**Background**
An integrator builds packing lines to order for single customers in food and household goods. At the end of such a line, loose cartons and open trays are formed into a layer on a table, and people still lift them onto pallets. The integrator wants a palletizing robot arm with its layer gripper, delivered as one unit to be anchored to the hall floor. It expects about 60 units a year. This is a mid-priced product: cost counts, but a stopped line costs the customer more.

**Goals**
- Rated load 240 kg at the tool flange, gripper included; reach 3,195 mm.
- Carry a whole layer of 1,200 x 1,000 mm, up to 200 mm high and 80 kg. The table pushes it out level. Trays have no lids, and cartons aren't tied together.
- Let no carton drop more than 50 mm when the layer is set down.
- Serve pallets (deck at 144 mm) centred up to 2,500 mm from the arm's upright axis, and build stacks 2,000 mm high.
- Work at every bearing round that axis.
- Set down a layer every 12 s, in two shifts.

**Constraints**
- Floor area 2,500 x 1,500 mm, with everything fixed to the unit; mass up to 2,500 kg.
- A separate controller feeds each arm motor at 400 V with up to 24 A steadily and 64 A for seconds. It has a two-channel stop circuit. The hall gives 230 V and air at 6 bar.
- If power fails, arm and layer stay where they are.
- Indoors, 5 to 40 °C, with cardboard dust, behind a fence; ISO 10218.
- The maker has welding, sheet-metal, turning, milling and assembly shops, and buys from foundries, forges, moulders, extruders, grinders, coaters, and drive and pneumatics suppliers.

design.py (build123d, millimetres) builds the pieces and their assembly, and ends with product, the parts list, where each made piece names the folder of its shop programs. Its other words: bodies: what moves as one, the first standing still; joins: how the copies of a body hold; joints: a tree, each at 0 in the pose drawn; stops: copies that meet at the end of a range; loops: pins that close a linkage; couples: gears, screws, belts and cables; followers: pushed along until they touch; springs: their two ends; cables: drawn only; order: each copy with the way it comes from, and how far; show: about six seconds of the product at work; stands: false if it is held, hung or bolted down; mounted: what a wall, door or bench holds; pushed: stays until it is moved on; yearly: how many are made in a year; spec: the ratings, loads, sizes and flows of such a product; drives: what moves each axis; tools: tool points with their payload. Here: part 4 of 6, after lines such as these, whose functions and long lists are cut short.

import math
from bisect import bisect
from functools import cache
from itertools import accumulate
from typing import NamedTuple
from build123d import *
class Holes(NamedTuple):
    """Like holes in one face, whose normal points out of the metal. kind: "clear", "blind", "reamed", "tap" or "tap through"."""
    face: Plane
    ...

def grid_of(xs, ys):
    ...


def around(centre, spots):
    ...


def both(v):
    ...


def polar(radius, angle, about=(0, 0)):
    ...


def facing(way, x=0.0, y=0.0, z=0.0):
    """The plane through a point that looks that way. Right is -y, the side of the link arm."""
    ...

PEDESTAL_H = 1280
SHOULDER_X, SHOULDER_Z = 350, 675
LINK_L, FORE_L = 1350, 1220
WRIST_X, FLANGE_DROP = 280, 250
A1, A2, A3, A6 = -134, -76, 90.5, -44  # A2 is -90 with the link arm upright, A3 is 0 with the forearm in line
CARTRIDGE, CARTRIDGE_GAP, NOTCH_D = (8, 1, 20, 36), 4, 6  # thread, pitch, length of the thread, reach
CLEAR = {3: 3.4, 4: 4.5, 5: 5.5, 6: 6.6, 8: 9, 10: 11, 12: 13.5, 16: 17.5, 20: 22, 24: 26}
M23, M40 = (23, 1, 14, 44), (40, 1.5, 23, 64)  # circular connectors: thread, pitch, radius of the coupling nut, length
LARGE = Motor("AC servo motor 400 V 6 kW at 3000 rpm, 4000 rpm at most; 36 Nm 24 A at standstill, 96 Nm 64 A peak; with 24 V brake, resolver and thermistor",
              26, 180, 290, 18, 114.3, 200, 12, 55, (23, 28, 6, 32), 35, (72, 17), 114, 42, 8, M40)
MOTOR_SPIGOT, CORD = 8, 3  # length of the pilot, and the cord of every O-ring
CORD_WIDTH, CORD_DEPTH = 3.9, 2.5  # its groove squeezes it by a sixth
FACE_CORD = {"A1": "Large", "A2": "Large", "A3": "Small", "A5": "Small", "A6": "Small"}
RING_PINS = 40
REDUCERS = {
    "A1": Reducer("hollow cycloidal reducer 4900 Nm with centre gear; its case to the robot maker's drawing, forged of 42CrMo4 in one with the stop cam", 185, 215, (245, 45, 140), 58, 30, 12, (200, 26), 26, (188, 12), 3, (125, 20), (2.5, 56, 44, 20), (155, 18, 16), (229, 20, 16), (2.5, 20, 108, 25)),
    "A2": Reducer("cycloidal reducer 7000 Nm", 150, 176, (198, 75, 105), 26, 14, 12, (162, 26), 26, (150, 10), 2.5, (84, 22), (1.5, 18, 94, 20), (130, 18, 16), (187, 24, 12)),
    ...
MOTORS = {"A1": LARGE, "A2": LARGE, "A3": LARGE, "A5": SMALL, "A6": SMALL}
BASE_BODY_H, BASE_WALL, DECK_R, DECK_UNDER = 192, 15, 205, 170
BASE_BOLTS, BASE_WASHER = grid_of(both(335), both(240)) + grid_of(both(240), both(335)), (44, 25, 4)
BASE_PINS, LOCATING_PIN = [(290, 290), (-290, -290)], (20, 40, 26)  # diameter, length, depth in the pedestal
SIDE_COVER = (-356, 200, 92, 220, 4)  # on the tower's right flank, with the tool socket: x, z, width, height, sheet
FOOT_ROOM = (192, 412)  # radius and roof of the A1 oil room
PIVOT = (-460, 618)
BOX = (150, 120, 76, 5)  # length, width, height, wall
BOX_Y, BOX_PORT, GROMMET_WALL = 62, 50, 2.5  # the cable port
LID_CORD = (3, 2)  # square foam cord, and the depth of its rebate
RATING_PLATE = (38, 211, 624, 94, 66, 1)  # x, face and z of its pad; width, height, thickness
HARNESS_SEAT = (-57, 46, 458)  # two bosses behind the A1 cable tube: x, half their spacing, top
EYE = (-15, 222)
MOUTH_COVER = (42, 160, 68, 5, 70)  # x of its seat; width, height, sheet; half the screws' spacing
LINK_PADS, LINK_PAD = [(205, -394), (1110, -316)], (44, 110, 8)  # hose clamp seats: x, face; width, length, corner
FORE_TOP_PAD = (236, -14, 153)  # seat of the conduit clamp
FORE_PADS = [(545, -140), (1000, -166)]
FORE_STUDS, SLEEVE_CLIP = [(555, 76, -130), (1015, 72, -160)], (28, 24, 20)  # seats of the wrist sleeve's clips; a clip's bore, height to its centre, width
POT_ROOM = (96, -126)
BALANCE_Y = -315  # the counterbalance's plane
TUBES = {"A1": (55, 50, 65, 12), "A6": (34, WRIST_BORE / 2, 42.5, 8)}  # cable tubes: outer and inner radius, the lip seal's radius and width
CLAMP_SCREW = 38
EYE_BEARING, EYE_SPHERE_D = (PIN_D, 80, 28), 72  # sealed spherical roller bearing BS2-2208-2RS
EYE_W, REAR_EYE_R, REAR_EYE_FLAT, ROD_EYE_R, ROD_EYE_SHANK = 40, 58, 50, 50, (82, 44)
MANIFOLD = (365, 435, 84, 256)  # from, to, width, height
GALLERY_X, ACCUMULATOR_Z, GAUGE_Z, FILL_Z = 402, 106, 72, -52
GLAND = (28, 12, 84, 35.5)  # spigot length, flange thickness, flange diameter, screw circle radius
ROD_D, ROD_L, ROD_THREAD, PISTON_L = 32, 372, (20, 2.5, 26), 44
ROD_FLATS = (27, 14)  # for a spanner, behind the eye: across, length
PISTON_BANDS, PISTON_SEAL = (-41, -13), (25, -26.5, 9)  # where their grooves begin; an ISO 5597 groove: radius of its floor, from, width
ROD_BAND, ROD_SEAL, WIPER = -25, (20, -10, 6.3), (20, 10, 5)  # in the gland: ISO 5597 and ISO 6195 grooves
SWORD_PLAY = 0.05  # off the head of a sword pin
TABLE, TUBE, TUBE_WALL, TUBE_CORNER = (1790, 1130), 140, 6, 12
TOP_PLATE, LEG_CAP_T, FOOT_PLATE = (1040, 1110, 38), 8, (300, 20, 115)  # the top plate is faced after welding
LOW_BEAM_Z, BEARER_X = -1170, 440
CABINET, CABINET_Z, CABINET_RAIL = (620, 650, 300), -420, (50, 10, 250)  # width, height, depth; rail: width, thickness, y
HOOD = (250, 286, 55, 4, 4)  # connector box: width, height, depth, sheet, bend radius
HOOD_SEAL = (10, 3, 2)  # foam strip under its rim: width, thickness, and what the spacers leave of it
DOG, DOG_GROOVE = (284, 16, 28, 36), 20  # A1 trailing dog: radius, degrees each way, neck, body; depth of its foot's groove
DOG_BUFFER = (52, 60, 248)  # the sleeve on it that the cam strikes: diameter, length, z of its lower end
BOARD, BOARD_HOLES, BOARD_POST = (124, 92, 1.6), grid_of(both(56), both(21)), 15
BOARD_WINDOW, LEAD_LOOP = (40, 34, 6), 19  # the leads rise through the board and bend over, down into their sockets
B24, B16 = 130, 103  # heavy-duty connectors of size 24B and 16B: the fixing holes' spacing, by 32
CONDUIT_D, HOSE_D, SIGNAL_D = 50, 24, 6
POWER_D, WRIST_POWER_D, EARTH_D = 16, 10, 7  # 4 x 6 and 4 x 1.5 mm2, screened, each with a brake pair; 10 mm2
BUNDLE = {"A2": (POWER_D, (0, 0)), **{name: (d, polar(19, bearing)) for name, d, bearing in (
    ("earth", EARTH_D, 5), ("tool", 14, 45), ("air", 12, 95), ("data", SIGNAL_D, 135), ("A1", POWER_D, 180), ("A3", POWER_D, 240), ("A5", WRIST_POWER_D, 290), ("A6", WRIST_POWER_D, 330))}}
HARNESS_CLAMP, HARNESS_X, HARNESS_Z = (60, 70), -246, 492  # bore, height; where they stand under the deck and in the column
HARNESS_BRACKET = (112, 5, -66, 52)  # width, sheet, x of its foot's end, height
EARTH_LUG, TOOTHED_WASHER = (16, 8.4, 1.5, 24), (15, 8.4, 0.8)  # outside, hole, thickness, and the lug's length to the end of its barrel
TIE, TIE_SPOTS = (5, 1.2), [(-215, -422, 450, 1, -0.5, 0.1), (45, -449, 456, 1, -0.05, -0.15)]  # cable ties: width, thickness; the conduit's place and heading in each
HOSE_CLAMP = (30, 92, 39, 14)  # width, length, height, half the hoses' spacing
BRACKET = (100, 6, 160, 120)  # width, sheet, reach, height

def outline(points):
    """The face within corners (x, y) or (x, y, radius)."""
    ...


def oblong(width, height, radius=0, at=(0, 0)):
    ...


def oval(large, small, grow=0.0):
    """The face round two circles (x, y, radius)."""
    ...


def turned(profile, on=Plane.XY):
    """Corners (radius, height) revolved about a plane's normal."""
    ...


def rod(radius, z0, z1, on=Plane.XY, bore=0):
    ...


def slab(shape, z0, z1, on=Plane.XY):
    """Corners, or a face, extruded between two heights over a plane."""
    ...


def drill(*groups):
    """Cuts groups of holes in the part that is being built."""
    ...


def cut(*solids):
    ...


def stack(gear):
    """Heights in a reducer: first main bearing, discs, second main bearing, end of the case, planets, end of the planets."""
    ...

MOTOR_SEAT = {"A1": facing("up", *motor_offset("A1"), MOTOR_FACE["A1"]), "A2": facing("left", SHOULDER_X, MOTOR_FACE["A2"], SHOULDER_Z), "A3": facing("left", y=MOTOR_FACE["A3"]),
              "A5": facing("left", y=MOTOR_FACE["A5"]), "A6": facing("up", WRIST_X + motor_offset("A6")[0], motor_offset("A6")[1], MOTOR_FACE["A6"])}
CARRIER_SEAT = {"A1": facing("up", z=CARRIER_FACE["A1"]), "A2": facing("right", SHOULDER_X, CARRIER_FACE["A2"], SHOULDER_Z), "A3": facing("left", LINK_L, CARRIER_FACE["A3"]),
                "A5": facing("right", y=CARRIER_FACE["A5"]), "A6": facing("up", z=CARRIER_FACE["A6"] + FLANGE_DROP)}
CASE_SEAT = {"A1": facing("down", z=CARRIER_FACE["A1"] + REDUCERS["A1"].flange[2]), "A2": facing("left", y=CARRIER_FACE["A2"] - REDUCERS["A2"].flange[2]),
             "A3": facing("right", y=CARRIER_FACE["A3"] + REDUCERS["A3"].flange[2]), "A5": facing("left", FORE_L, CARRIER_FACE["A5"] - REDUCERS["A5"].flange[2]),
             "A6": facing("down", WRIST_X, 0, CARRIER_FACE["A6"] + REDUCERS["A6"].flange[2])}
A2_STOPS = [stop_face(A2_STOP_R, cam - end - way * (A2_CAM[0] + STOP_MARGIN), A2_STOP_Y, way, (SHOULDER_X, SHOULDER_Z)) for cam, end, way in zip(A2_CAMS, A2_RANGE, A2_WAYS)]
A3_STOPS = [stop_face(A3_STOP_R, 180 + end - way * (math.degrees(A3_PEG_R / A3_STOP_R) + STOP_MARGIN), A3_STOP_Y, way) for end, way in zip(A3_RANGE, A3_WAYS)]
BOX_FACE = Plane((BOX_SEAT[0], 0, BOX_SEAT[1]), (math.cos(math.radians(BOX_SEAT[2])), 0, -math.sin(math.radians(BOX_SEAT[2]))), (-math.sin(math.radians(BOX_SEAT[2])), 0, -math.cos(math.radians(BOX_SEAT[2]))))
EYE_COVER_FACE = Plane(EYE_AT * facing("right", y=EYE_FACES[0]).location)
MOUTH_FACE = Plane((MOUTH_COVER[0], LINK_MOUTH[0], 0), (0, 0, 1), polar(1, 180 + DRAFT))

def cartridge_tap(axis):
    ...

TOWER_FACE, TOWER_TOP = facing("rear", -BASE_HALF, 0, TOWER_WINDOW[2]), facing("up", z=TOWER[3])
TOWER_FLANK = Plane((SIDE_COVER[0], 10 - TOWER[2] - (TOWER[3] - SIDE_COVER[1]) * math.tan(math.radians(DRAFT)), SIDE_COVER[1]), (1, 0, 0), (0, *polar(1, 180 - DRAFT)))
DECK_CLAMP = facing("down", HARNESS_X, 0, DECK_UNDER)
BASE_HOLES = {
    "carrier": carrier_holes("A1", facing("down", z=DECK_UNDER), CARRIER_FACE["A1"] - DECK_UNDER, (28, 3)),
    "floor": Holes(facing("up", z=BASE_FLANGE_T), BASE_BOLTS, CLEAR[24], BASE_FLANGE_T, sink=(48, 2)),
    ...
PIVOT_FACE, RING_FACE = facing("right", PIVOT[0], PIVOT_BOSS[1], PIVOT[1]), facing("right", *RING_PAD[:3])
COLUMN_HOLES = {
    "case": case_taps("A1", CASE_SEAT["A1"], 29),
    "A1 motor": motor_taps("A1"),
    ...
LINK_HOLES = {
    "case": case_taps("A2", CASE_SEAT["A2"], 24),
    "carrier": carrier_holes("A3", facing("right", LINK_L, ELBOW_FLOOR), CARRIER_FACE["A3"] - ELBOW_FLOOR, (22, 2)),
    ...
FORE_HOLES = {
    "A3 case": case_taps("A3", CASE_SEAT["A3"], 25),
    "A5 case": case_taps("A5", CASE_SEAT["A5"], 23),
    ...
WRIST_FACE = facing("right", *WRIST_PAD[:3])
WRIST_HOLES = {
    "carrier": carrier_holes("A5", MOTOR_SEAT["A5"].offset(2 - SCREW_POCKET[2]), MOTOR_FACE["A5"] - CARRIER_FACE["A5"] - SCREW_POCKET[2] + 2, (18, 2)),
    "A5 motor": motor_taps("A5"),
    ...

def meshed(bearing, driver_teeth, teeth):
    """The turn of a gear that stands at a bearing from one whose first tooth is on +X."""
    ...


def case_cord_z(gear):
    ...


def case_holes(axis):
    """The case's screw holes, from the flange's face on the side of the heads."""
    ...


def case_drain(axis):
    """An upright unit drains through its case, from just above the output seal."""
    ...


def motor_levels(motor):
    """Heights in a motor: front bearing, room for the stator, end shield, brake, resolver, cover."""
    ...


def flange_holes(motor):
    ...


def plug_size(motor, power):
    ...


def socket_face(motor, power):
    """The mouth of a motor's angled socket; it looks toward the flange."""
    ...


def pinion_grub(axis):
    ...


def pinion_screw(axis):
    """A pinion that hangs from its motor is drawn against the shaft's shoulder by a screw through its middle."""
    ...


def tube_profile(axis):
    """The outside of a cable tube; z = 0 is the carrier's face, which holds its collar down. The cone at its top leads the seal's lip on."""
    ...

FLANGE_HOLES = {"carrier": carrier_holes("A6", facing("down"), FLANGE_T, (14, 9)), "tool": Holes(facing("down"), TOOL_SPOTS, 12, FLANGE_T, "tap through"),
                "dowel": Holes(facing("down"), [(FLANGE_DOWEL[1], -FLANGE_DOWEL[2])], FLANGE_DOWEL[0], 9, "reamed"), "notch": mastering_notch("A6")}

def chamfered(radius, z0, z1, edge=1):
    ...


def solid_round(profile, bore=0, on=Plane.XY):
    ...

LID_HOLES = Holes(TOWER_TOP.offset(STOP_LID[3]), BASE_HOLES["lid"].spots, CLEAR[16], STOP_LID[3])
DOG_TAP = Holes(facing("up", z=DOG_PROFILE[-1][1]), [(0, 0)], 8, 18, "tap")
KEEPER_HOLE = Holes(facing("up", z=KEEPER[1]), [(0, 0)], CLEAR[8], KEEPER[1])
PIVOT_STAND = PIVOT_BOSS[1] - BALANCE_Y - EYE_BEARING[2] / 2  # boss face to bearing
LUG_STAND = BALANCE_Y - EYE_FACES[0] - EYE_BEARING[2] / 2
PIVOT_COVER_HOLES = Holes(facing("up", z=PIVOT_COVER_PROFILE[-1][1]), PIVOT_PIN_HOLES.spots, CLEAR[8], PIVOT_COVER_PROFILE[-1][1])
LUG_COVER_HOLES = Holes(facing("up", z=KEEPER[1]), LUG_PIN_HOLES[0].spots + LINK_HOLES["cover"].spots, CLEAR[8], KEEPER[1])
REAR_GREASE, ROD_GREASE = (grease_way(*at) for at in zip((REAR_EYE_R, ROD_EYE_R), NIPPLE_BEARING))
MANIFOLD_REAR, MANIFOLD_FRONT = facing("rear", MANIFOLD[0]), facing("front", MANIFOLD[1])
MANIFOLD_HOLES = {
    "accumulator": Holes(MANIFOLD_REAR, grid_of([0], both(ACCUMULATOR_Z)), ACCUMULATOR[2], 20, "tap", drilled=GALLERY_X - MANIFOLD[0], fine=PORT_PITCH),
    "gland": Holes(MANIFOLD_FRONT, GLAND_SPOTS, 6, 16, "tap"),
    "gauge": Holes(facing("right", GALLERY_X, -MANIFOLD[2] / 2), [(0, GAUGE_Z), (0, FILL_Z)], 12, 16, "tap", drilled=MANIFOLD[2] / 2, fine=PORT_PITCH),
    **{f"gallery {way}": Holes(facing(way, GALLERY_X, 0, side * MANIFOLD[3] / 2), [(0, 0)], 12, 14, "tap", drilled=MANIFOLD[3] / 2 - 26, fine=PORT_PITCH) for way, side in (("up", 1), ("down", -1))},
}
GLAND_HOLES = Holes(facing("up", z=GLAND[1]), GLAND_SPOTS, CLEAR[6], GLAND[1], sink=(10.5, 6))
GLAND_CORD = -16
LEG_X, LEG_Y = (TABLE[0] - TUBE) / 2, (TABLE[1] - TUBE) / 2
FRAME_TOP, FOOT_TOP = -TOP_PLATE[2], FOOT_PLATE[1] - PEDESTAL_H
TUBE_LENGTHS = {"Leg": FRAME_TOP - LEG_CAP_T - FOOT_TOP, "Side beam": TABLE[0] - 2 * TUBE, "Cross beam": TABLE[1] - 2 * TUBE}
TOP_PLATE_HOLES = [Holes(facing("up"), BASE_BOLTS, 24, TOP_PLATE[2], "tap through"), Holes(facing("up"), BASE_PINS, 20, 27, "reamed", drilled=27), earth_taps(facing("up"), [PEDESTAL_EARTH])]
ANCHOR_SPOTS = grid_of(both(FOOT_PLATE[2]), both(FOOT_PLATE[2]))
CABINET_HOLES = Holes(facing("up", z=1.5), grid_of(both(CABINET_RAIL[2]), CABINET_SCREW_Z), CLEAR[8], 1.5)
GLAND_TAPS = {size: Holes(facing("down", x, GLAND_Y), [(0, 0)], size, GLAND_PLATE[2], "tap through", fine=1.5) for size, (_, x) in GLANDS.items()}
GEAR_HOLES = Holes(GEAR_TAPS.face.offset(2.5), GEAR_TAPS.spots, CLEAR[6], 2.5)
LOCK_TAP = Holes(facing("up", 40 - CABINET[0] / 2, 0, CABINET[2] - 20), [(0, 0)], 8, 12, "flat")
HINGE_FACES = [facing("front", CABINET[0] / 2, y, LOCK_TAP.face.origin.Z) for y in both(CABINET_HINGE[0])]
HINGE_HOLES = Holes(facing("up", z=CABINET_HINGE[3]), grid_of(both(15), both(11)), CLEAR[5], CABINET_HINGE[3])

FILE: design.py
# ================================================================ boxes, board, plugs and clamps
BOX_ROOM = [(sx * x, sy * y, 10) for sx, sy, order in ((1, -1, 1), (1, 1, -1), (-1, 1, 1), (-1, -1, -1))
            for x, y in [(BOX[0] / 2 - BOX[3] - 14, BOX[1] / 2 - BOX[3]), (BOX[0] / 2 - BOX[3], BOX[1] / 2 - BOX[3] - 14)][::order]]
BOX_REBATE = Face(outline(BOX_ROOM).outer_wire().offset_2d(LID_CORD[0]))
BOX_LID_SPOTS = grid_of(both(BOX[0] / 2 - 7.5), both(BOX[1] / 2 - 7.5))
BOX_SIDE = facing("left", 0, BOX[1] / 2, 40)
BOX_HOLES = {"floor": Holes(facing("up", z=BOX[3]), grid_of(both(45), both(22)), CLEAR[6], BOX[3]), "lid": Holes(facing("up", z=BOX[2]), BOX_LID_SPOTS, 4, 10, "tap")}
BOARD_TAPS = Holes(facing("up", z=BOX[3]), BOARD_HOLES, 3, BOX[3], "tap through")
FITTING_TAPS = Holes(BOX_SIDE, grid_of(both(42), [0]), 5, BOX[3], "tap through")
BOX_LID_HOLES = Holes(facing("up", z=2), BOX_LID_SPOTS, CLEAR[4], 2)
FITTING_HOLES = Holes(facing("up", z=5), FITTING_TAPS.spots, CLEAR[5], 5)
SEALING_WASHER = (11, 6.2, 1)


@cache
def make_box(conduit):
    with BuildPart() as part:
        extrude(outline(oblong(*BOX[:2], 8)), BOX[2])
        cut(slab(BOX_ROOM, BOX[3], BOX[2]), slab(BOX_REBATE, BOX[2] - LID_CORD[1], BOX[2]), rod(BOX_PORT / 2 + GROMMET_WALL, 0, BOX[3]))
        drill(*BOX_HOLES.values())
        if conduit:
            cut(rod(CONDUIT_D / 2 + 1, -BOX[3] - 1, 0, BOX_SIDE))
            drill(FITTING_TAPS)
        else:
            drill(BOARD_TAPS)
    return part.part


@cache
def make_cable_entry():
    with BuildPart() as part:
        add([rod(BOX_PORT / 2 + GROMMET_WALL + 0.6, 0, BOX[3], bore=BOX_PORT / 2), rod(BOX_PORT / 2 + 2 * GROMMET_WALL, BOX[3], BOX[3] + 1.5, bore=BOX_PORT / 2 + 1)])
    return part.part


@cache
def make_grommet(hole, sheet):
    with BuildPart() as part:
        add(rod(hole / 2 + 1, -2, sheet + 2, bore=hole / 2 - GROMMET_WALL))
        cut(rod(hole, 0, sheet, bore=hole / 2))
    return part.part


@cache
def make_lid_seal():
    with BuildPart() as part:
        add(slab(BOX_REBATE, 0, LID_CORD[0]))
        cut(slab(BOX_ROOM, 0, LID_CORD[0]))
    return part.part


@cache
def make_box_lid():
    with BuildPart() as part:
        extrude(outline(oblong(*BOX[:2], 8)), BOX_LID_HOLES.depth)
        drill(BOX_LID_HOLES)
    return part.part


BOARD_SCREWS = Holes(facing("up", z=BOARD[2]), BOARD_HOLES, 3.2, BOARD[2])


@cache
def make_converter_board():
    with BuildPart() as part:
        extrude(outline(oblong(*BOARD[:2])), BOARD[2])
        cut(slab(oblong(*BOARD_WINDOW), 0, BOARD[2]))
        drill(BOARD_SCREWS)
    return part.part


@cache
def make_board_post():
    with BuildPart() as part:
        with BuildSketch():
            RegularPolygon(2.75, 6, major_radius=False)
        extrude(amount=BOARD_POST)
        add(rod(1.5, -4.5, 0))
        cut(rod(1.5, BOARD_POST - 8, BOARD_POST))
    return part.part


@cache
def make_conduit_fitting():
    with BuildPart() as part:
        add([slab(oblong(100, 64, 20), 0, FITTING_HOLES.depth), rod(31, FITTING_HOLES.depth, 36)])
        cut(rod(CONDUIT_D / 2 + 1, 0, 36))
        drill(FITTING_HOLES)
    return part.part


# the connector box: z from the tower's face outward, x across, y up
HOOD_FACE = facing("up", z=HOOD[2])
HOOD_SIDE = Plane((-HOOD[0] / 2, 42, 28), (0, 1, 0), (-1, 0, 0))
POWER_SOCKET, DATA_SOCKET, EARTH_STUD, AIR_PORT, AIR_PORT_D = (-20, 62), (20, -60), (-74, 10), (60, 70), 18
DATA_SPOTS, FILTER_SPOTS = grid_of(both(19), [0]), grid_of((-150, 80), [0])
SOCKET_HOLES = {size: Holes(facing("up", z=4), grid_of(both(16), both(size / 2)), CLEAR[4], 4) for size in (B24, B16)}
HOOD_HOLES = Holes(HOOD_FACE, BASE_HOLES["box"].spots, CLEAR[6], HOOD[3])
HOOD_TAPS = [Holes(HOOD_FACE, around(POWER_SOCKET, SOCKET_HOLES[B24].spots) + around(DATA_SOCKET, DATA_SPOTS), 4, HOOD[3], "tap through"), Holes(HOOD_SIDE, FILTER_SPOTS, 4, HOOD[3], "tap through")]
HOOD_CUTOUTS = [oblong(36, B24 - 17, 3, POWER_SOCKET), *(oblong(d, d, d / 2, at) for d, at in ((20, DATA_SOCKET), (CLEAR[8], EARTH_STUD), (AIR_PORT_D, AIR_PORT)))]
SIDE_COVER_HOLES, SIDE_COVER_TAPS = (Holes(facing("up", z=SIDE_COVER[4]), spots, d, SIDE_COVER[4], kind) for spots, d, kind in ((BASE_HOLES["side cover"].spots, CLEAR[6], "clear"), (SOCKET_HOLES[B16].spots, 4, "tap through")))
DATA_HOLES, FILTER_HOLES = (Holes(facing("up", z=4), spots, CLEAR[4], 4) for spots in (DATA_SPOTS, FILTER_SPOTS))


def hood_section(inset):
    width, _, depth, sheet, radius = HOOD
    half, bend = width / 2 - inset, radius + sheet - inset
    return [(half, HOOD_SEAL[2]), (half, depth - inset, bend), (-half, depth - inset, bend), (-half, HOOD_SEAL[2])]


@cache
def make_connector_box():
    """A channel; two ends are welded on, tight all round."""
    with BuildPart() as part:
        add(slab(hood_section(0) + hood_section(HOOD[3])[::-1], *both(HOOD[1] / 2 - HOOD[3]), facing("right")))
        cut(*(slab(hole, -HOOD[3], 0, HOOD_FACE) for hole in HOOD_CUTOUTS))
        drill(HOOD_HOLES, *HOOD_TAPS)
    return part.part


@cache
def make_box_end():
    with BuildPart() as part:
        extrude(outline(hood_section(0)), HOOD[3])
    return part.part


@cache
def make_side_cover():
    """Carries the tool socket, and is bedded in sealant."""
    with BuildPart() as part:
        with BuildSketch():
            RectangleRounded(*SIDE_COVER[2:4], 8)
            RectangleRounded(36, B16 - 17, 3, mode=Mode.SUBTRACT)
        extrude(amount=SIDE_COVER[4])
        drill(SIDE_COVER_HOLES, SIDE_COVER_TAPS)
    return part.part


@cache
def make_rating_plate():
    with BuildPart() as part:
        extrude(outline(oblong(*RATING_PLATE[3:5], 3)), RATING_PLATE[5])
    return part.part


@cache
def make_box_seal():
    with BuildPart() as part:
        with BuildSketch():
            Rectangle(*HOOD[:2])
            Rectangle(*(side - 2 * HOOD_SEAL[0] for side in HOOD[:2]), mode=Mode.SUBTRACT)
        extrude(amount=HOOD_SEAL[1])
    return part.part


@cache
def make_power_socket(size):
    with BuildPart() as part:
        add([slab(oblong(44, size + 12, 5), 0, 4), slab(oblong(43, size - 10, 5), 4, 28), slab(oblong(34, size - 19, 3), -10, 0)])
        drill(SOCKET_HOLES[size])
    return part.part


@cache
def make_power_hood(size):
    half = size / 2 - 5
    with BuildPart() as part:
        add(slab([(-half, 28), (half, 28), (half, 82, 14), (-10, 98, 14), (-half, 98, 6)], -21.5, 21.5, facing("front")))
        add(rod(17, half, half + 26, facing("right", z=70)))
    return part.part


@cache
def make_data_socket():
    with BuildPart() as part:
        add([slab(oblong(48, 28, 5), 0, 4), rod(M23[0] / 2, 4, 26), rod(9.5, -8, 0)])
        drill(DATA_HOLES)
    return part.part


@cache
def make_air_unit():
    """Filter regulator with gauge and shut-off valve; x is up, z away from its wall."""
    upright = facing("front", z=32)
    with BuildPart() as part:
        add([slab(oblong(250, 30, 4, (-35, 0)), 0, 4), slab(oblong(50, 52, 5), 4, 58), slab(oblong(40, 62, 5, (0, 55)), 14, 50)])
        add(turned([(0, -140), (6, -140), (6, -128), (22, -128, 12), (22, -25), (18, -25), (18, 68, 4), (0, 68)], upright))
        add([rod(21, 58, 78), rod(7, -60, 28, facing("front", y=62, z=32)), rod(7, 26, 42, facing("right", z=32)), rod(7, 86, 102, facing("left", z=32))])
        drill(FILTER_HOLES)
    return part.part


@cache
def make_air_knob():
    with BuildPart() as part:
        add(solid_round(chamfered(20, 28, 52, 3), on=facing("front", y=62, z=32)))
    return part.part


CLAMP_HOLES = Holes(facing("up", z=HOSE_CLAMP[2]), grid_of([0], both(CLAMP_SCREW)), CLEAR[6], HOSE_CLAMP[2])
CONDUIT_CLAMP_HOLES, HARNESS_CLAMP_HOLES = (Holes(facing("up", z=height), CLAMP_HOLES.spots, CLEAR[6], height) for height in (64, HARNESS_CLAMP[1]))


@cache
def make_hose_clamp():
    with BuildPart() as part:
        extrude(outline(oblong(*HOSE_CLAMP[:2], 5)), HOSE_CLAMP[2])
        cut(*(rod(HOSE_D / 2 + 0.5, -20, 20, facing("front", 0, y, HOSE_CLAMP[2] / 2)) for y in both(HOSE_CLAMP[3])))
        drill(CLAMP_HOLES)
    return part.part


@cache
def make_conduit_clamp():
    with BuildPart() as part:
        extrude(outline(oblong(*HOSE_CLAMP[:2], 5)), CONDUIT_CLAMP_HOLES.depth)
        cut(rod(CONDUIT_D / 2 + 1, -20, 20, facing("front", z=CONDUIT_CLAMP_HOLES.depth / 2)))
        drill(CONDUIT_CLAMP_HOLES)
    return part.part


@cache
def make_harness_clamp():
    bore, height = HARNESS_CLAMP
    with BuildPart() as part:
        extrude(outline(oblong(*HOSE_CLAMP[:2], 5)), height)
        cut(rod(bore / 2, -20, 20, facing("front", z=height / 2)))
        drill(HARNESS_CLAMP_HOLES)
    return part.part


@cache
def make_harness_insert():
    """The clamp squeezes it onto every lead."""
    ends = both(HOSE_CLAMP[0] / 2)
    with BuildPart() as part:
        add(rod(HARNESS_CLAMP[0] / 2 + 0.5, *ends))
        cut(*(rod(d / 2, *ends, facing("up", *spot)) for d, spot in BUNDLE.values()))
    return part.part


HARNESS_FACE = Plane((-HARNESS_CLAMP[1] / 2, 0, HARNESS_Z - HARNESS_SEAT[2]), (0, 0, 1), (1, 0, 0))
HARNESS_BRACKET_HOLES = [Holes(facing("up", z=HARNESS_BRACKET[1]), COLUMN_HOLES["harness"].spots, CLEAR[6], HARNESS_BRACKET[1]), Holes(HARNESS_FACE, CLAMP_HOLES.spots, 6, HARNESS_BRACKET[1], "tap through")]


@cache
def make_harness_bracket():
    """Holds the column's clamp over the middle of the A1 cable tube."""
    (width, sheet, rear, height), front = HARNESS_BRACKET, HARNESS_FACE.origin.X
    with BuildPart() as part:
        add(slab([(rear, 0), (front, 0, 2 * sheet), (front, height), (front - sheet, height), (front - sheet, sheet, sheet), (rear, sheet)], *both(width / 2), facing("right")))
        drill(*HARNESS_BRACKET_HOLES)
    return part.part


ON_CONDUIT = (HOSE_D / 2 + 0.5, 35)  # where the two tool sleeves lie on the conduit: to each side, above it


@cache
def make_cable_tie():
    """Round the conduit and the two tool sleeves."""
    (width, thick), (side, rise) = TIE, ON_CONDUIT
    conduit, left, right = (0, 0, CONDUIT_D / 2), *((x, rise, HOSE_D / 2) for x in both(side))
    pairs = [(conduit, left), (conduit, right), (left, right)]
    with BuildPart() as part:
        with BuildSketch():
            add([*(oval(*pair, thick) for pair in pairs), outline(oblong(7, 5, 1, (0, rise + HOSE_D / 2 + 3)))])
            add([oval(*pair) for pair in pairs], mode=Mode.SUBTRACT)
        extrude(amount=width / 2, both=True)
    return part.part


@cache
def make_earth_lug():
    outside, hole, thick, length = EARTH_LUG
    with BuildPart() as part:
        with BuildSketch():
            add(oval((0, 0, outside / 2), (length - 10, 0, 3)))
            Circle(hole / 2, mode=Mode.SUBTRACT)
        extrude(amount=thick)
        add(rod(EARTH_D / 2, length - 12, length, facing("front", z=EARTH_D / 2 + 0.5)))
    return part.part


@cache
def make_sleeve_clip():
    bore, height, width = SLEEVE_CLIP
    along = facing("front", z=height)
    with BuildPart() as part:
        add([rod(4, -9, 0), rod(7, 0, height), rod(bore / 2 + 3, *both(width / 2), along), slab(oblong(6, 14, 2, (0, bore / 2 + 6)), *both(width / 2), along)])
        cut(rod(bore / 2 + 0.5, -width, width, along))
    return part.part


BRACKET_STEP = 24  # from the screws up to the level run
BRACKET_SEAT = facing("up", 0, BRACKET_STEP + BRACKET[3] - 52, BRACKET[2])
BRACKET_HOLES = [Holes(facing("up", z=BRACKET[1]), COLUMN_HOLES["bracket"].spots, CLEAR[10], BRACKET[1]), Holes(BRACKET_SEAT, CLAMP_HOLES.spots, 6, BRACKET[1], "tap through")]


@cache
def make_conduit_bracket():
    width, sheet, reach, height = BRACKET
    with BuildPart() as part:
        add(slab([(-18, 0), (BRACKET_STEP + sheet, 0, 2.5 * sheet), (BRACKET_STEP + sheet, reach - sheet, 1.5 * sheet), (BRACKET_STEP + height, reach - sheet), (BRACKET_STEP + height, reach),
                  (BRACKET_STEP, reach, 2.5 * sheet), (BRACKET_STEP, sheet, 1.5 * sheet), (-18, sheet)], *both(width / 2), facing("front")))
        drill(*BRACKET_HOLES)
    return part.part


WRIST_CLAMP_SEAT = facing("up", 34, 0, BRACKET[1])  # level and well ahead of A5, so that the sleeves keep a wide bend with the forearm folded back
WRIST_BRACKET_HOLES = [Holes(facing("up", z=BRACKET[1]), WRIST_HOLES["clamp"].spots, CLEAR[8], BRACKET[1]), Holes(WRIST_CLAMP_SEAT, CLAMP_HOLES.spots, 6, BRACKET[1], "tap through")]
WRIST_BRACKET = [(-18, -34, 8), (18, -50, 8), (50, -50, 8), (50, 50, 8), (18, 50, 8), (-18, 34, 8)]


@cache
def make_wrist_bracket():
    with BuildPart() as part:
        extrude(outline(WRIST_BRACKET), BRACKET[1])
        drill(*WRIST_BRACKET_HOLES)
    return part.part


MOUTH_COVER_HOLES = Holes(facing("up", z=MOUTH_COVER[3]), LINK_HOLES["mouth"].spots, CLEAR[6], MOUTH_COVER[3])
MOUTH_COVER_TAPS = Holes(MOUTH_COVER_HOLES.face, FITTING_TAPS.spots, 5, MOUTH_COVER[3], "tap through")


@cache
def make_mouth_cover():
    """Closes the link arm, and carries the fitting that holds the conduit between A2 and A3."""
    with BuildPart() as part:
        with BuildSketch():
            RectangleRounded(*MOUTH_COVER[1:3], 24)
            Circle(CONDUIT_D / 2 + 2, mode=Mode.SUBTRACT)
        extrude(amount=MOUTH_COVER[3])
        drill(MOUTH_COVER_HOLES, MOUTH_COVER_TAPS)
    return part.part


# ================================================================ standard parts
SOCKET_HEADS = {3: (5.5, 2.5), 4: (7, 3), 5: (8.5, 4), 6: (10, 5), 8: (13, 6), 10: (16, 8), 12: (18, 10), 16: (24, 14)}  # head, key
NUT_H = 6.8


@cache
def make_screw(standard):
    kind, size = standard.split(" M")
    d, length = map(int, size.split("x"))
    with BuildPart() as part:
        add(solid_round([(d / 2 - min(0.6, 0.12 * d), -length), (d / 2, min(0.6, 0.12 * d) - length), (d / 2, 0)]))
        if kind == "ISO4017":
            with BuildSketch():
                RegularPolygon({8: 6.5, 16: 12, 24: 18}[d], 6, major_radius=False)
            extrude(amount={8: 5.3, 16: 10, 24: 15}[d])
        else:
            head, key = SOCKET_HEADS[d]
            if kind == "ISO4762":
                add(solid_round([(head / 2, 0), (head / 2, 0.9 * d), (head / 2 - 0.09 * d, d)]))
            if kind == "ISO10642":
                add(solid_round([(d / 2, -0.62 * d), (1.12 * d, 0)]))
            with BuildSketch(Plane.XY.offset(d * (kind == "ISO4762"))):
                RegularPolygon(key / 2 if kind == "ISO4762" else d / 4, 6, major_radius=False)
            extrude(amount=-0.55 * d if kind == "ISO4762" else -0.4 * d, mode=Mode.SUBTRACT)
    return part.part


@cache
def make_nut():
    with BuildPart() as part:
        with BuildSketch():
            RegularPolygon(6.5, 6, major_radius=False)
            Circle(4, mode=Mode.SUBTRACT)
        extrude(amount=NUT_H)
    return part.part


@cache
def make_dowel(d, length):
    with BuildPart() as part:
        add(solid_round(chamfered(d / 2, 0, length, d / 10)))
    return part.part


@cache
def make_sword_pin(d, length, sunk):
    """Its head is a slide fit and flattened, so that it only clocks a piece about the round pin, which lies along its x."""
    with BuildPart() as part:
        add(make_dowel(d, length))
        cut(rod(d, sunk, length, bore=(d - SWORD_PLAY) / 2))
        cut(*(slab(oblong(d, d, 0, (x, 0)), sunk, length) for x in both(0.7 * d)))
    return part.part


@cache
def make_oil_plug():
    with BuildPart() as part:
        add(solid_round([(5, -11), (6, -10), (6, 0), (9, 0), (9, 5)]))
        with BuildSketch(Plane.XY.offset(5)):
            RegularPolygon(3, 6, major_radius=False)
        extrude(amount=-6, mode=Mode.SUBTRACT)
    return part.part


@cache
def make_drain_plug():
    with BuildPart() as part:
        add(solid_round([(5, -10), (6, -9), (6, 0)]))
        with BuildSketch():
            RegularPolygon(3, 6, major_radius=False)
        extrude(amount=-5, mode=Mode.SUBTRACT)
    return part.part


# ================================================================ where every copy stands, in the order of assembly
COLUMN = Pos(0, 0, PEDESTAL_H)
BASE = COLUMN * Rot(0, 0, -A1)
LINK = COLUMN * Pos(SHOULDER_X, 0, SHOULDER_Z) * Rot(0, A2, 0)
FORE = LINK * Pos(LINK_L, 0, 0) * Rot(0, A3, 0)
WRIST = FORE * Pos(FORE_L, 0, 0) * Rot(0, -A2 - A3, 0)
FLANGE = WRIST * Pos(WRIST_X, 0, -FLANGE_DROP) * Rot(0, 0, A6)
SIDE = FLANGE * Rot(90, 0, 0)
FRAME = {"base": BASE, "column": COLUMN, "link arm": LINK, "forearm": FORE, "wrist": WRIST, "gripper": FLANGE}
FLIP = Rot(180, 0, 0)
# the bodies that hold each reducer's carrier, its case, and its motor
HOLDERS = {"A1": ("base", "column", "column"), "A2": ("column", "link arm", "column"), "A3": ("link arm", "forearm", "forearm"), "A5": ("wrist", "forearm", "wrist"), "A6": ("gripper", "wrist", "wrist")}
SOCKET_TURN = {"A1": 0, "A2": 180, "A3": 0, "A5": 0, "A6": 180}

PLACES, BODIES, FASTENERS, JOINS = {}, {"base": []}, {}, []


def place(piece, body, *locations):
    """Sets copies of a piece on a body, and gives their names."""
    have = PLACES.setdefault(piece, [])
    names = [f"{piece}-{len(have) + k + 1}" for k in range(len(locations))]
    have.extend(locations)
    BODIES.setdefault(body, []).extend(names)
    return names


def point(frame, x=0.0, y=0.0, z=0.0):
    return [round(v, 4) for v in (frame * Pos(x, y, z)).position]


def heading(frame, x=0.0, y=0.0, z=1.0):
    return [round(v, 8) for v in ((frame * Pos(x, y, z)).position - frame.position).normalized()]


def turn_between(frame, other):
    """By how much the other frame is turned about this one's z."""
    x, y, _ = heading(frame.inverse() * other, 1, 0, 0)
    return math.degrees(math.atan2(y, x))


def put(names, frame=None, travel=60):
    """A step of the order; the copies come down the frame's z."""
    return {"put": names, "from": heading(frame), "travel": travel} if frame else {"put": names}


def aside(name, steps, frame, travel):
    return [{"group": name, "steps": steps}, put([f"@{name}"], frame, travel)]


def join(kind, names, others):
    JOINS.extend([a, b, kind] for a in names for b in others)
    return names


def screws(size, body, frames, holes, standard="ISO4762", travel=0):
    """A screw in each of a group of clearance holes, and the step that puts them in."""
    piece = {"ISO4762": "Screw", "ISO4017": "Bolt", "ISO10642": "Countersunk screw", "ISO4026": "Set screw"}[standard] + " " + size
    FASTENERS[piece] = f"{standard} {size}"
    faces = [frame * holes.face.location for frame in (frames if isinstance(frames, list) else [frames])]
    return put(place(piece, body, *(face * Pos(x, y, -holes.sink[1]) for face in faces for x, y in holes.spots)), faces[0], travel or int(size.split("x")[1]) + holes.sink[1] + 2)


def from_the_side(step, frame):
    """The screws of a step, one by one: each comes in level, toward the frame's z axis, and then goes down its hole."""
    lift = Vector(step["from"]) * step["travel"]
    spots = [(frame.inverse() * PLACES[name.rpartition("-")[0]][int(name.rpartition("-")[2]) - 1]).position for name in step["put"]]
    return [{"put": [name], "path": [point(Pos(lift)), point(Pos(Vector(heading(frame, spot.X, spot.Y, 0)) * 300))]} for name, spot in zip(step["put"], spots)]


CABINET_AT = BASE * facing("rear", -TABLE[0] / 2 - CABINET_RAIL[1], 0, CABINET_Z).location


def build_pedestal():
    corners, beam_z, steps = grid_of(both(LEG_X), both(LEG_Y)), FRAME_TOP - TUBE / 2, []
    feet = place("Foot plate", "base", *(BASE * Pos(x, y, -PEDESTAL_H) for x, y in corners))
    legs = place("Leg", "base", *(BASE * Pos(x, y, FOOT_TOP + TUBE_LENGTHS["Leg"] / 2) * Rot(0, 0, 180 * (y < 0)) for x, y in corners))
    caps = place("Leg cap", "base", *(BASE * Pos(x, y, FRAME_TOP - LEG_CAP_T) for x, y in corners))
    sides = place("Side beam", "base", *(BASE * Pos(0, y, beam_z) * Rot(0, 0, 180 * (y < 0)) * Rot(0, 90, 0) for y in both(LEG_Y)))
    lows, ends, bearers = (place("Cross beam", "base", *(BASE * Pos(x, 0, z) * Rot(90, 0, 0) for x in both(at))) for at, z in ((LEG_X, LOW_BEAM_Z), (LEG_X, beam_z), (BEARER_X, beam_z)))
    steps += [put(feet), put(legs, BASE), put(lows, BASE), put(sides, BASE, 200), put(ends, BASE, 200), put(bearers, BASE, 200), put(caps, BASE)]
    for k, (x, y) in enumerate(corners):
        join("weld", [legs[k]], [feet[k], caps[k], sides[k % 2], lows[k // 2], ends[k // 2]])
        for turn, beam in ((180 * (x > 0), sides[k % 2]), (90 - 180 * (y > 0), ends[k // 2])):
            inward = BASE * Pos(x, y) * Rot(0, 0, turn)
            gusset = place("Gusset", "base", inward * Pos(TUBE / 2, 0, FRAME_TOP - TUBE) * Rot(-90, 0, 0))
            rib = place("Foot rib", "base", inward * Rot(0, 0, 180) * Pos(TUBE / 2, 0, FOOT_TOP) * Rot(90, 0, 0))
            steps.append(put(join("weld", gusset, [legs[k], beam]) + join("weld", rib, [legs[k], feet[k]]), inward * Rot(90, 0, 0), 160))
    rails = [BASE * Pos(-TABLE[0] / 2, y) * Rot(0, -90, 0) for y in both(CABINET_RAIL[2])]
    pins = [BASE * Pos(x, y, -LOCATING_PIN[2]) * Rot(0, 0, 45) for x, y in BASE_PINS]
    cabinet = CABINET_AT
    hinges = [cabinet * face.location for face in HINGE_FACES]
    steps += [put(join("weld", place("Cabinet rail", "base", *rails), [lows[0], ends[0]]), rails[0]), put(join("weld", place("Top plate", "base", BASE), sides + join("weld", bearers, sides)), BASE),
              put(place("Anchor", "base", *(BASE * Pos(*spot, FOOT_TOP) for corner in corners for spot in around(corner, ANCHOR_SPOTS))), BASE, 30),
              put(place("Cabinet", "base", cabinet), cabinet), screws("M8x10", "base", cabinet, CABINET_HOLES),
              put(place("Cabinet gear", "base", cabinet), cabinet, CABINET[2]), screws("M6x10", "base", cabinet, GEAR_HOLES),
              *(seated(f"Cable gland M{size}", "base", cabinet, tap) for size, tap in GLAND_TAPS.items()),
              put(place("Cabinet door", "base", cabinet), cabinet), put(place("Door hinge", "base", *hinges), hinges[0]), screws("M5x10", "base", hinges, HINGE_HOLES),
              put(place("Door lock", "base", cabinet * LOCK_TAP.face.offset(20).location), cabinet),
              put(join("press", place("Locating pin", "base", pins[0]) + place("Sword pin", "base", pins[1]), ["Top plate-1"]), BASE)]
    return steps


def carrier_frame(axis):
    return FRAME[HOLDERS[axis][0]] * CARRIER_SEAT[axis].location


def case_frame(axis):
    return FRAME[HOLDERS[axis][1]] * CASE_SEAT[axis].location * FLIP * Pos(0, 0, -REDUCERS[axis].flange[2])


def motor_frame(axis):
    return FRAME[HOLDERS[axis][2]] * MOTOR_SEAT[axis].location * Rot(0, 0, SOCKET_TURN[axis])


def crank_frame(axis, k):
    carrier = carrier_frame(axis)
    return carrier * Pos(*polar(REDUCERS[axis].crank[0], 120 * k)) * Rot(0, 0, RING_PINS * turn_between(carrier, case_frame(axis)))


def disc_frame(axis, k):
    gear, carrier = REDUCERS[axis], carrier_frame(axis)
    return carrier * Rot(0, 0, 180 * k) * Pos(*polar(gear.throw, RING_PINS * turn_between(carrier, case_frame(axis))), stack(gear)[1] + k * gear.disc_t + 0.5)


def reducer(axis):
    """All parts of one reducer, which comes as a unit."""
    gear, z, (inner, outer, _), carrier, case = REDUCERS[axis], stack(REDUCERS[axis]), HOLDERS[axis], carrier_frame(axis), case_frame(axis)
    races = [carrier * Pos(0, 0, level) for level in (z[0], z[2])]
    names = place(f"{axis} reducer case", outer, case) + place(f"{axis} ring pins", outer, case) + place(f"{axis} output seal", outer, case * Pos(0, 0, gear.gap))
    names += place(f"{axis} main bearing outer ring", outer, *races) + place(f"{axis} main bearing inner ring", inner, *races)
    names += place(f"{axis} carrier", inner, carrier) + place(f"{axis} hold flange", inner, carrier)
    for k in range(3):
        names += place(f"{axis} crank", f"{axis} crank {k + 1}", crank_frame(axis, k))
        names += place(f"{axis} planet gear", f"{axis} crank {k + 1}", carrier * Pos(*polar(gear.crank[0], 120 * k), z[4]) * Rot(0, 0, meshed(120 * k, *gear.gears[1:3])))
    for k in range(2):
        names += place(f"{axis} cycloidal disc", f"{axis} disc {k + 1}", disc_frame(axis, k))
    return names + (place(f"{axis} centre gear", f"{axis} centre gear", carrier) if gear.spur else [])


def sealed_reducer(axis):
    """The steps that give a reducer the O-rings on its spigot and in its carrier's face."""
    (inner, outer, _), carrier, case = HOLDERS[axis], carrier_frame(axis), case_frame(axis)
    return [put(reducer(axis)), put(place(f"{axis} O-ring", outer, case * Pos(0, 0, case_cord_z(REDUCERS[axis]))), case, 80),
            put(place(f"{FACE_CORD[axis]} carrier O-ring", inner, carrier * Pos(0, 0, CORD_DEPTH / 2)), carrier * FLIP, 10)]


def case_screws(axis, size):
    return screws(size, HOLDERS[axis][1], case_frame(axis), case_holes(axis))


def build_motor(axis):
    motor, gear, body, at, carrier = MOTORS[axis], REDUCERS[axis], HOLDERS[axis][2], motor_frame(axis), carrier_frame(axis)
    size, z, rotor = "Large" if motor is LARGE else "Small", motor_levels(motor), f"{axis} rotor"
    x, y, _ = (carrier.inverse() * at).position
    shaft = at * Rot(0, 0, turn_between(at, carrier) + (meshed(math.degrees(math.atan2(y, x)), gear.spur[2], gear.spur[1]) if gear.spur else 0))
    races = [at * Pos(0, 0, level) for level in (z[0], z[2])]
    unit = [name for part in ("housing", "stator", "winding", "end shield", "brake", "resolver", "cover") for name in place(f"{size} motor {part}", body, at)]
    unit += place(f"{size} motor shaft seal", body, at * Pos(0, 0, -1) * FLIP) + place(f"{size} motor bearing outer ring", body, *races)
    unit += place(f"{size} motor bearing inner ring", rotor, *races) + place(f"{size} motor rotor", rotor, shaft) + place(f"{size} motor brake disc", rotor, shaft)
    grub = pinion_grub(axis)._replace(sink=(0, (motor.hub_d - motor.spline[1]) / 2 - 6 + 0.08))
    steps = [put(unit), put(place(f"{size} motor O-ring", body, at * Pos(0, 0, -MOTOR_SPIGOT / 2)), at * FLIP), put(place(f"{axis} pinion", rotor, shaft), at * FLIP),
             screws(f"M{motor.end_thread}x45", rotor, shaft, pinion_screw(axis)) if gear.spur else screws("M5x6", rotor, shaft, grub, "ISO4026")]  # either with thread locker
    for power in (True, False):
        steps.append(put(place("Motor plug" if plug_size(motor, power) is M40 else "Round plug", body, at * socket_face(motor, power).location), at * FLIP, 14))
    return [*aside(f"{axis} motor", steps, at, 300), screws("M12x40" if motor is LARGE else "M8x25", body, at, flange_holes(motor))]


def seated(piece, body, frame, holes):
    """A piece on the seat of each of a group of holes."""
    face = frame * holes.face.location
    return put(place(piece, body, *(face * Pos(x, y, -holes.sink[1]) for x, y in holes.spots)), face, 30)


def cartridge(axis, body, frame):
    face = frame * cartridge_tap(axis).face.location
    return put(place("Gauge cartridge", body, face), face, CARTRIDGE[3] + 4)


def buffers(body, stops):
    return [put(place("Buffer", body, FRAME[body] * stop.location), FRAME[body] * stop.location, 18) for stop in stops]


HOOD_AT, FLANK_AT = BASE * TOWER_FACE.location, BASE * TOWER_FLANK.location
POWER_AT, TOOL_AT, DATA_AT = HOOD_AT * Pos(*POWER_SOCKET, HOOD[2]), FLANK_AT * Pos(0, 0, SIDE_COVER[4]), HOOD_AT * Pos(*DATA_SOCKET, HOOD[2])
STUD_AT = HOOD_AT * facing("down", *EARTH_STUD, HOOD[2] - HOOD[3]).location

STUD_LUG = STUD_AT * Pos(0, 0, TOOTHED_WASHER[2] + NUT_H) * Rot(0, 0, 90)
# body, seat, and the bearing of each lug
EARTH_POINTS = {name: (body, FRAME[body] * holes.face.location * Pos(*holes.spots[k]), bearings) for name, body, holes, k, *bearings in (
    ("supply", "base", BASE_HOLES["earth"], 1, -120), ("flange", "base", BASE_HOLES["earth"], 0, 180), ("pedestal", "base", TOP_PLATE_HOLES[2], 0, 0),
    ("cover", "base", BASE_HOLES["inner earth"], 0, -90), ("harness", "base", BASE_HOLES["inner earth"], 1, -120),
    ("link arm", "link arm", LINK_HOLES["earth"], 0, -70), ("forearm", "forearm", FORE_HOLES["earth"], 0, 55, 125))}
INTO_COLUMN = [[0, 0, 40], [-130, 0, 0], [0, 0, 260]]  # from the cable tube's mouth out through the column's top
HARNESS_ENDS = {"base": BASE * Plane((HARNESS_X, 0, DECK_UNDER - HARNESS_CLAMP[1] / 2), (0, 0, 1), (1, 0, 0)).location, "column": COLUMN * Pos(0, 0, HARNESS_Z)}


def lug_frame(name, k=0):
    _, face, bearings = EARTH_POINTS[name]
    return face * Pos(0, 0, TOOTHED_WASHER[2] + k * EARTH_LUG[2]) * Rot(0, 0, bearings[k])


def earth_point(name):
    """Ring lugs on a toothed washer, under a screw that holds nothing else."""
    body, face, bearings = EARTH_POINTS[name]
    height = TOOTHED_WASHER[2] + len(bearings) * EARTH_LUG[2]
    return [put(place("Toothed washer", body, face), face, 20), *(put(place("Earth lug", body, lug_frame(name, k)), face, 20) for k in range(len(bearings))),
            screws("M8x16", body, face, Holes(facing("up", z=height), [(0, 0)], CLEAR[8], height), travel=70)]


def harness_clamp(body, at, size):
    return [put(place("Harness clamp", body, at), at, 30), put(place("Harness insert", body, HARNESS_ENDS[body]), HARNESS_ENDS[body], 35), screws(size, body, at, HARNESS_CLAMP_HOLES)]


def build_connector_box():
    hood, wall = HOOD_AT, HOOD_AT * HOOD_SIDE.location
    ends = [hood * Rot(0, 0, turn) * facing("right", y=HOOD[3] - HOOD[1] / 2).location for turn in (0, 180)]
    return [put(channel := place("Connector box", "base", hood)), *(put(join("weld", place("Box end", "base", at), channel), at) for at in ends),
            put(place("Power socket", "base", POWER_AT), hood), screws("M4x8", "base", POWER_AT, SOCKET_HOLES[B24]), put(place("Data socket", "base", DATA_AT), hood), screws("M4x8", "base", DATA_AT, DATA_HOLES),
            screws("M8x25", "base", hood, Holes(HOOD_FACE, [EARTH_STUD], CLEAR[8], HOOD[3]), "ISO4017"), put(place("Toothed washer", "base", STUD_AT), STUD_AT),
            put(place("Earth nut", "base", STUD_AT * Pos(0, 0, TOOTHED_WASHER[2])), STUD_AT), put(place("Earth lug", "base", STUD_LUG), STUD_AT), put(place("Earth nut", "base", STUD_LUG * Pos(0, 0, EARTH_LUG[2])), STUD_AT),
            put(place("Air unit", "base", wall) + place("Air knob", "base", wall), wall), screws("M4x8", "base", wall, FILTER_HOLES),
            put(place("Hose grommet", "base", hood * Pos(*AIR_PORT, HOOD[2] - HOOD[3])), hood, 12), put(place("Box spacer", "base", *(hood * Pos(x, y) for x, y in HOOD_HOLES.spots)), hood * FLIP)]


def build_base():
    lid, tube, bracket, plate = BASE * TOWER_TOP.location, carrier_frame("A1"), COLUMN * Pos(0, 0, HARNESS_SEAT[2]), COLUMN * facing("left", *RATING_PLATE[:3]).location
    dog, (low, *_, top) = lid * Pos(-DOG[0], 0), (z for _, z in tube_profile("A1"))
    keeper = dog * DOG_TAP.face.location
    stop = [put(pin := place("Stop dog", "stop dog", dog)), put(join("press", place("Dog buffer", "stop dog", BASE * Pos(-DOG[0], 0, DOG_BUFFER[2])), pin), dog * FLIP, 110)]
    bench = [put(place("Base", "base", BASE)), put(place("A1 cable tube", "base", tube), BASE), *aside("A1 stop", stop, lid, 130), put(place("Stop lid", "base", BASE), lid),
             screws("M16x40", "base", BASE, LID_HOLES, "ISO4017"), put(place("Keeper", "stop dog", keeper), dog), screws("M8x20", "stop dog", keeper, KEEPER_HOLE, "ISO4017")]
    column = [put(place("Column", "column", COLUMN)), put(join("press", place("A1 tube seal", "column", COLUMN * Pos(0, 0, FOOT_ROOM[1] + TUBES["A1"][3]) * FLIP), ["Column-1"]), COLUMN * FLIP, 90),
              *buffers("column", A2_STOPS), put(join("glue", place("Rating plate", "column", plate), ["Column-1"]), plate),
              *aside("A1 reducer", sealed_reducer("A1"), COLUMN * FLIP, 120), case_screws("A1", "M16x70"), *(seated("Oil plug", "column", COLUMN, COLUMN_HOLES[name]) for name in ("oil", "filler")),
              seated("Drain plug", "column", case_frame("A1"), case_drain("A1"))]
    bench += [*aside("column", column, COLUMN, 260), screws("M16x55", "base", BASE, BASE_HOLES["carrier"]), cartridge("A1", "base", BASE),
              put(join("press", place("Tube bush", "base", tube * Pos(0, 0, low) * FLIP), ["A1 cable tube-1"]), tube * FLIP, 25),
              {"put": join("press", place("Tube bush", "base", tube * Pos(0, 0, top)), ["A1 cable tube-1"]), "path": INTO_COLUMN},
              *harness_clamp("base", BASE * DECK_CLAMP.location, "M6x80")]
    clamp = [put(place("Harness bracket", "column", bracket)), *harness_clamp("column", bracket * HARNESS_FACE.location, "M6x75")]
    bench += [{"group": "harness clamp", "steps": clamp}, {"put": ["@harness clamp"], "path": INTO_COLUMN}, screws("M6x16", "column", bracket, HARNESS_BRACKET_HOLES[0])]
    return [*aside("base", bench, BASE, 60), *from_the_side(seated("Base washer", "base", BASE, BASE_HOLES["floor"]), BASE),
            *from_the_side(screws("M24x60", "base", BASE * Pos(0, 0, BASE_WASHER[2]), BASE_HOLES["floor"], "ISO4017"), BASE),
            *(step for name, (body, *_) in EARTH_POINTS.items() if body == "base" for step in earth_point(name)),
            put(place("Side cover", "base", FLANK_AT), FLANK_AT), screws("M6x16", "base", FLANK_AT, SIDE_COVER_HOLES),
            put(place("Tool socket", "base", TOOL_AT), TOOL_AT), screws("M4x8", "base", TOOL_AT, SOCKET_HOLES[B16]), put(place("Tool hood", "base", TOOL_AT), TOOL_AT),
            put(join("glue", place("Box seal", "base", HOOD_AT), ["Base-1"]), HOOD_AT), *aside("connector box", build_connector_box(), HOOD_AT, 60), screws("M6x65", "base", HOOD_AT, HOOD_HOLES),
            put(place("Power hood", "base", POWER_AT), POWER_AT), put(place("Round plug", "base", DATA_AT * Pos(0, 0, 26)), DATA_AT)]


def build_arm():
    a2, a3, a5, a6 = (carrier_frame(axis) for axis in ("A2", "A3", "A5", "A6"))
    link = [put(place("Link arm", "link arm", LINK)), *aside("A2 reducer", sealed_reducer("A2"), a2 * FLIP, 100), case_screws("A2", "M12x50"), seated("Oil plug", "link arm", LINK, LINK_HOLES["oil"]),
            seated("Drain plug", "link arm", LINK, LINK_HOLES["drain"])]
    steps = [*aside("link arm", link, a2, 60), screws("M16x65", "column", COLUMN, COLUMN_HOLES["carrier"])]
    forearm = [put(place("Forearm", "forearm", FORE)), *aside("A3 reducer", sealed_reducer("A3"), a3 * FLIP, 140), case_screws("A3", "M10x50"),
               *aside("A5 reducer", sealed_reducer("A5"), a5 * FLIP, 80), case_screws("A5", "M8x40"),
               seated("Oil plug", "forearm", FORE, FORE_HOLES["A3 oil"]), seated("Oil plug", "forearm", FORE, FORE_HOLES["A5 oil"]), seated("Drain plug", "forearm", FORE, FORE_HOLES["drain"]), *buffers("forearm", A3_STOPS)]
    flange = [put(place("Tool flange", "gripper", FLANGE)), put(place("A6 cable tube", "gripper", a6), a6), *aside("A6 reducer", sealed_reducer("A6"), a6, 160), screws("M8x20", "gripper", FLANGE, FLANGE_HOLES["carrier"])]
    wrist = [put(place("Wrist housing", "wrist", WRIST)), put(join("press", place("A6 tube seal", "wrist", WRIST * Pos(WRIST_X, 0, POT_ROOM[1] + TUBES["A6"][3]) * FLIP), ["Wrist housing-1"]), WRIST * FLIP, 80),
             *aside("flange", flange, a6 * FLIP, 120), case_screws("A6", "M8x40"), seated("Oil plug", "wrist", WRIST, WRIST_HOLES["oil"]), seated("Drain plug", "wrist", case_frame("A6"), case_drain("A6"))]
    steps += [*aside("forearm", forearm, a3, 60), screws("M12x55", "link arm", LINK, LINK_HOLES["carrier"]), *aside("wrist", wrist, a5 * FLIP, 40), screws("M10x45", "wrist", WRIST, WRIST_HOLES["carrier"], travel=110)]
    steps += [cartridge("A2", "column", COLUMN), cartridge("A3", "forearm", FORE), cartridge("A5", "wrist", WRIST), cartridge("A6", "wrist", case_frame("A6"))]
    return steps + [step for axis in REDUCERS for step in build_motor(axis)]


ROD_EYE_AT = (COLUMN.inverse() * LINK * Pos(EYE[0], 0, EYE[1])).position
BALANCE_L = math.dist(PIVOT, (ROD_EYE_AT.X, ROD_EYE_AT.Z))
BALANCE = COLUMN * Pos(PIVOT[0], BALANCE_Y, PIVOT[1]) * Rot(0, -math.degrees(math.atan2(ROD_EYE_AT.Z - PIVOT[1], ROD_EYE_AT.X - PIVOT[0])), 0)
ROD_END = BALANCE_L - ROD_EYE_SHANK[0]
BELLOWS_SPAN = (MANIFOLD[1] + GLAND[1], ROD_END - ROD_FLATS[1])


def build_counterbalance():
    along, rear, front = BALANCE * facing("front").location, BALANCE * facing("right").location, BALANCE * facing("left", BALANCE_L).location
    gland, piston, gauge = along * Pos(0, 0, MANIFOLD[1]), along * Pos(0, 0, ROD_END - ROD_L), BALANCE * MANIFOLD_HOLES["gauge"].face.location
    pivot, lug = COLUMN * PIVOT_FACE.location * Pos(0, 0, PIVOT_STAND), LINK * EYE_COVER_FACE.location
    pin, cover = lug * FLIP * Pos(0, 0, LUG_STAND), pivot * Pos(0, 0, EYE_BEARING[2])
    ports, keeper = BALANCE * MANIFOLD_REAR.location, pin * Pos(0, 0, EYE_BEARING[2])
    # both threads of the rod are tightened to 300 N m with thread locker
    plunger = [put(place("Piston rod", "balance rod", piston)), put(place("Piston", "balance rod", piston), along * FLIP),
               put(join("press", place("Piston seal", "balance rod", piston * Pos(0, 0, PISTON_SEAL[1])), ["Piston-1"]), along * FLIP),
               {"put": place("Piston band", "balance rod", *(piston * Pos(0, 0, z + 0.1) for z in PISTON_BANDS)), "in_place": "wound"}]
    seals = [put(place("Gland", "balance cylinder", gland)), put(place("Gland O-ring", "balance cylinder", gland * Pos(0, 0, GLAND_CORD)), along * FLIP),
             put(place("Rod seal", "balance cylinder", gland * Pos(0, 0, sum(ROD_SEAL[1:])) * FLIP), along), put(place("Wiper", "balance cylinder", gland * Pos(0, 0, WIPER[1])), along),
             {"put": place("Rod band", "balance cylinder", gland * Pos(0, 0, ROD_BAND + 0.1)), "in_place": "wound"}]
    unit = [put(place("Cylinder tube", "balance cylinder", along)), put(join("weld", place("Cylinder bottom", "balance cylinder", along), ["Cylinder tube-1"]), along * FLIP),
            put(join("weld", place("Cylinder eye", "balance cylinder", rear), ["Cylinder bottom-1"]), along * FLIP), put(join("weld", place("Manifold", "balance cylinder", BALANCE), ["Cylinder tube-1"]), along),
            *aside("plunger", plunger, along, 360), *aside("gland", seals, along, 170), screws("M6x20", "balance cylinder", gland, GLAND_HOLES),
            put(place("Bellows", "balance cylinder", along * Pos(0, 0, BELLOWS_SPAN[0])), along, 130), put(place("Rod eye", "balance rod", front), along),
            seated("Bursting disc", "balance cylinder", BALANCE, MANIFOLD_HOLES["gallery up"]), seated("Gallery plug", "balance cylinder", BALANCE, MANIFOLD_HOLES["gallery down"]),
            put(place("Accumulator", "balance cylinder", *(ports * Pos(*spot) for spot in MANIFOLD_HOLES["accumulator"].spots)), ports, 20),
            put(place("Gauge", "balance cylinder", gauge * Pos(0, GAUGE_Z)) + place("Gauge dial", "balance cylinder", gauge * Pos(0, GAUGE_Z)), gauge), put(place("Fill valve", "balance cylinder", gauge * Pos(0, FILL_Z)), gauge)]
    for eye, at, outer, inner in (("Cylinder eye-1", rear, "balance cylinder", "column"), ("Rod eye-1", front, "balance rod", "link arm")):
        unit.append(put(join("press", place("Eye bearing outer ring", outer, at), [eye]) + place("Eye bearing inner ring", inner, at), at))
    unit.append(put(place("Pivot spacer", "column", COLUMN * PIVOT_FACE.location), pivot * FLIP))
    unit += [seated("Grease nipple", "balance cylinder", rear, REAR_GREASE), seated("Grease nipple", "balance rod", front, ROD_GREASE)]
    # the lug pin is chilled in liquid nitrogen, and goes home to its collar by hand
    return [*aside("counterbalance", unit, BALANCE * Rot(0, -30, 0), 200), put(place("Pivot pin", "column", pivot), pivot, 110), put(place("Pivot cover", "column", cover), pivot), screws("M8x130", "column", cover, PIVOT_COVER_HOLES),
            put(join("press", place("Lug pin", "link arm", pin), ["Link arm-1"]), lug, 110), put(place("Lug cover", "link arm", lug), lug), screws("M8x16", "link arm", lug, LUG_COVER_HOLES),
            put(place("Keeper", "link arm", keeper), keeper, 12), screws("M8x16", "link arm", keeper, KEEPER_HOLE)]


BOX_AT = {conduit: COLUMN * BOX_FACE.location * Pos(0, BOX_Y if conduit else -BOX_Y) for conduit in (True, False)}
BOARD_AT = BOX_AT[False] * Pos(0, 0, BOX[3] + BOARD_POST)
RING_CLAMP, TOP_CLAMP = COLUMN * RING_FACE.location * BRACKET_SEAT.location, FORE * Pos(*FORE_TOP_PAD) * Rot(0, 0, 90)
FITTINGS = {"column": BOX_AT[True] * BOX_SIDE.location, "link arm": LINK * MOUTH_FACE.offset(MOUTH_COVER[3]).location}
TIES = [COLUMN * Plane(spot[:3], Vector(0, 0, 1).cross(Vector(spot[3:])), spot[3:]).location for spot in TIE_SPOTS]
HOSE_CLAMPS = [*(("link arm", LINK * facing("right", *at).location) for at in LINK_PADS), *(("forearm", FORE * facing("right", *at).location) for at in FORE_PADS),
               ("wrist", WRIST * WRIST_FACE.location * WRIST_CLAMP_SEAT.location)]
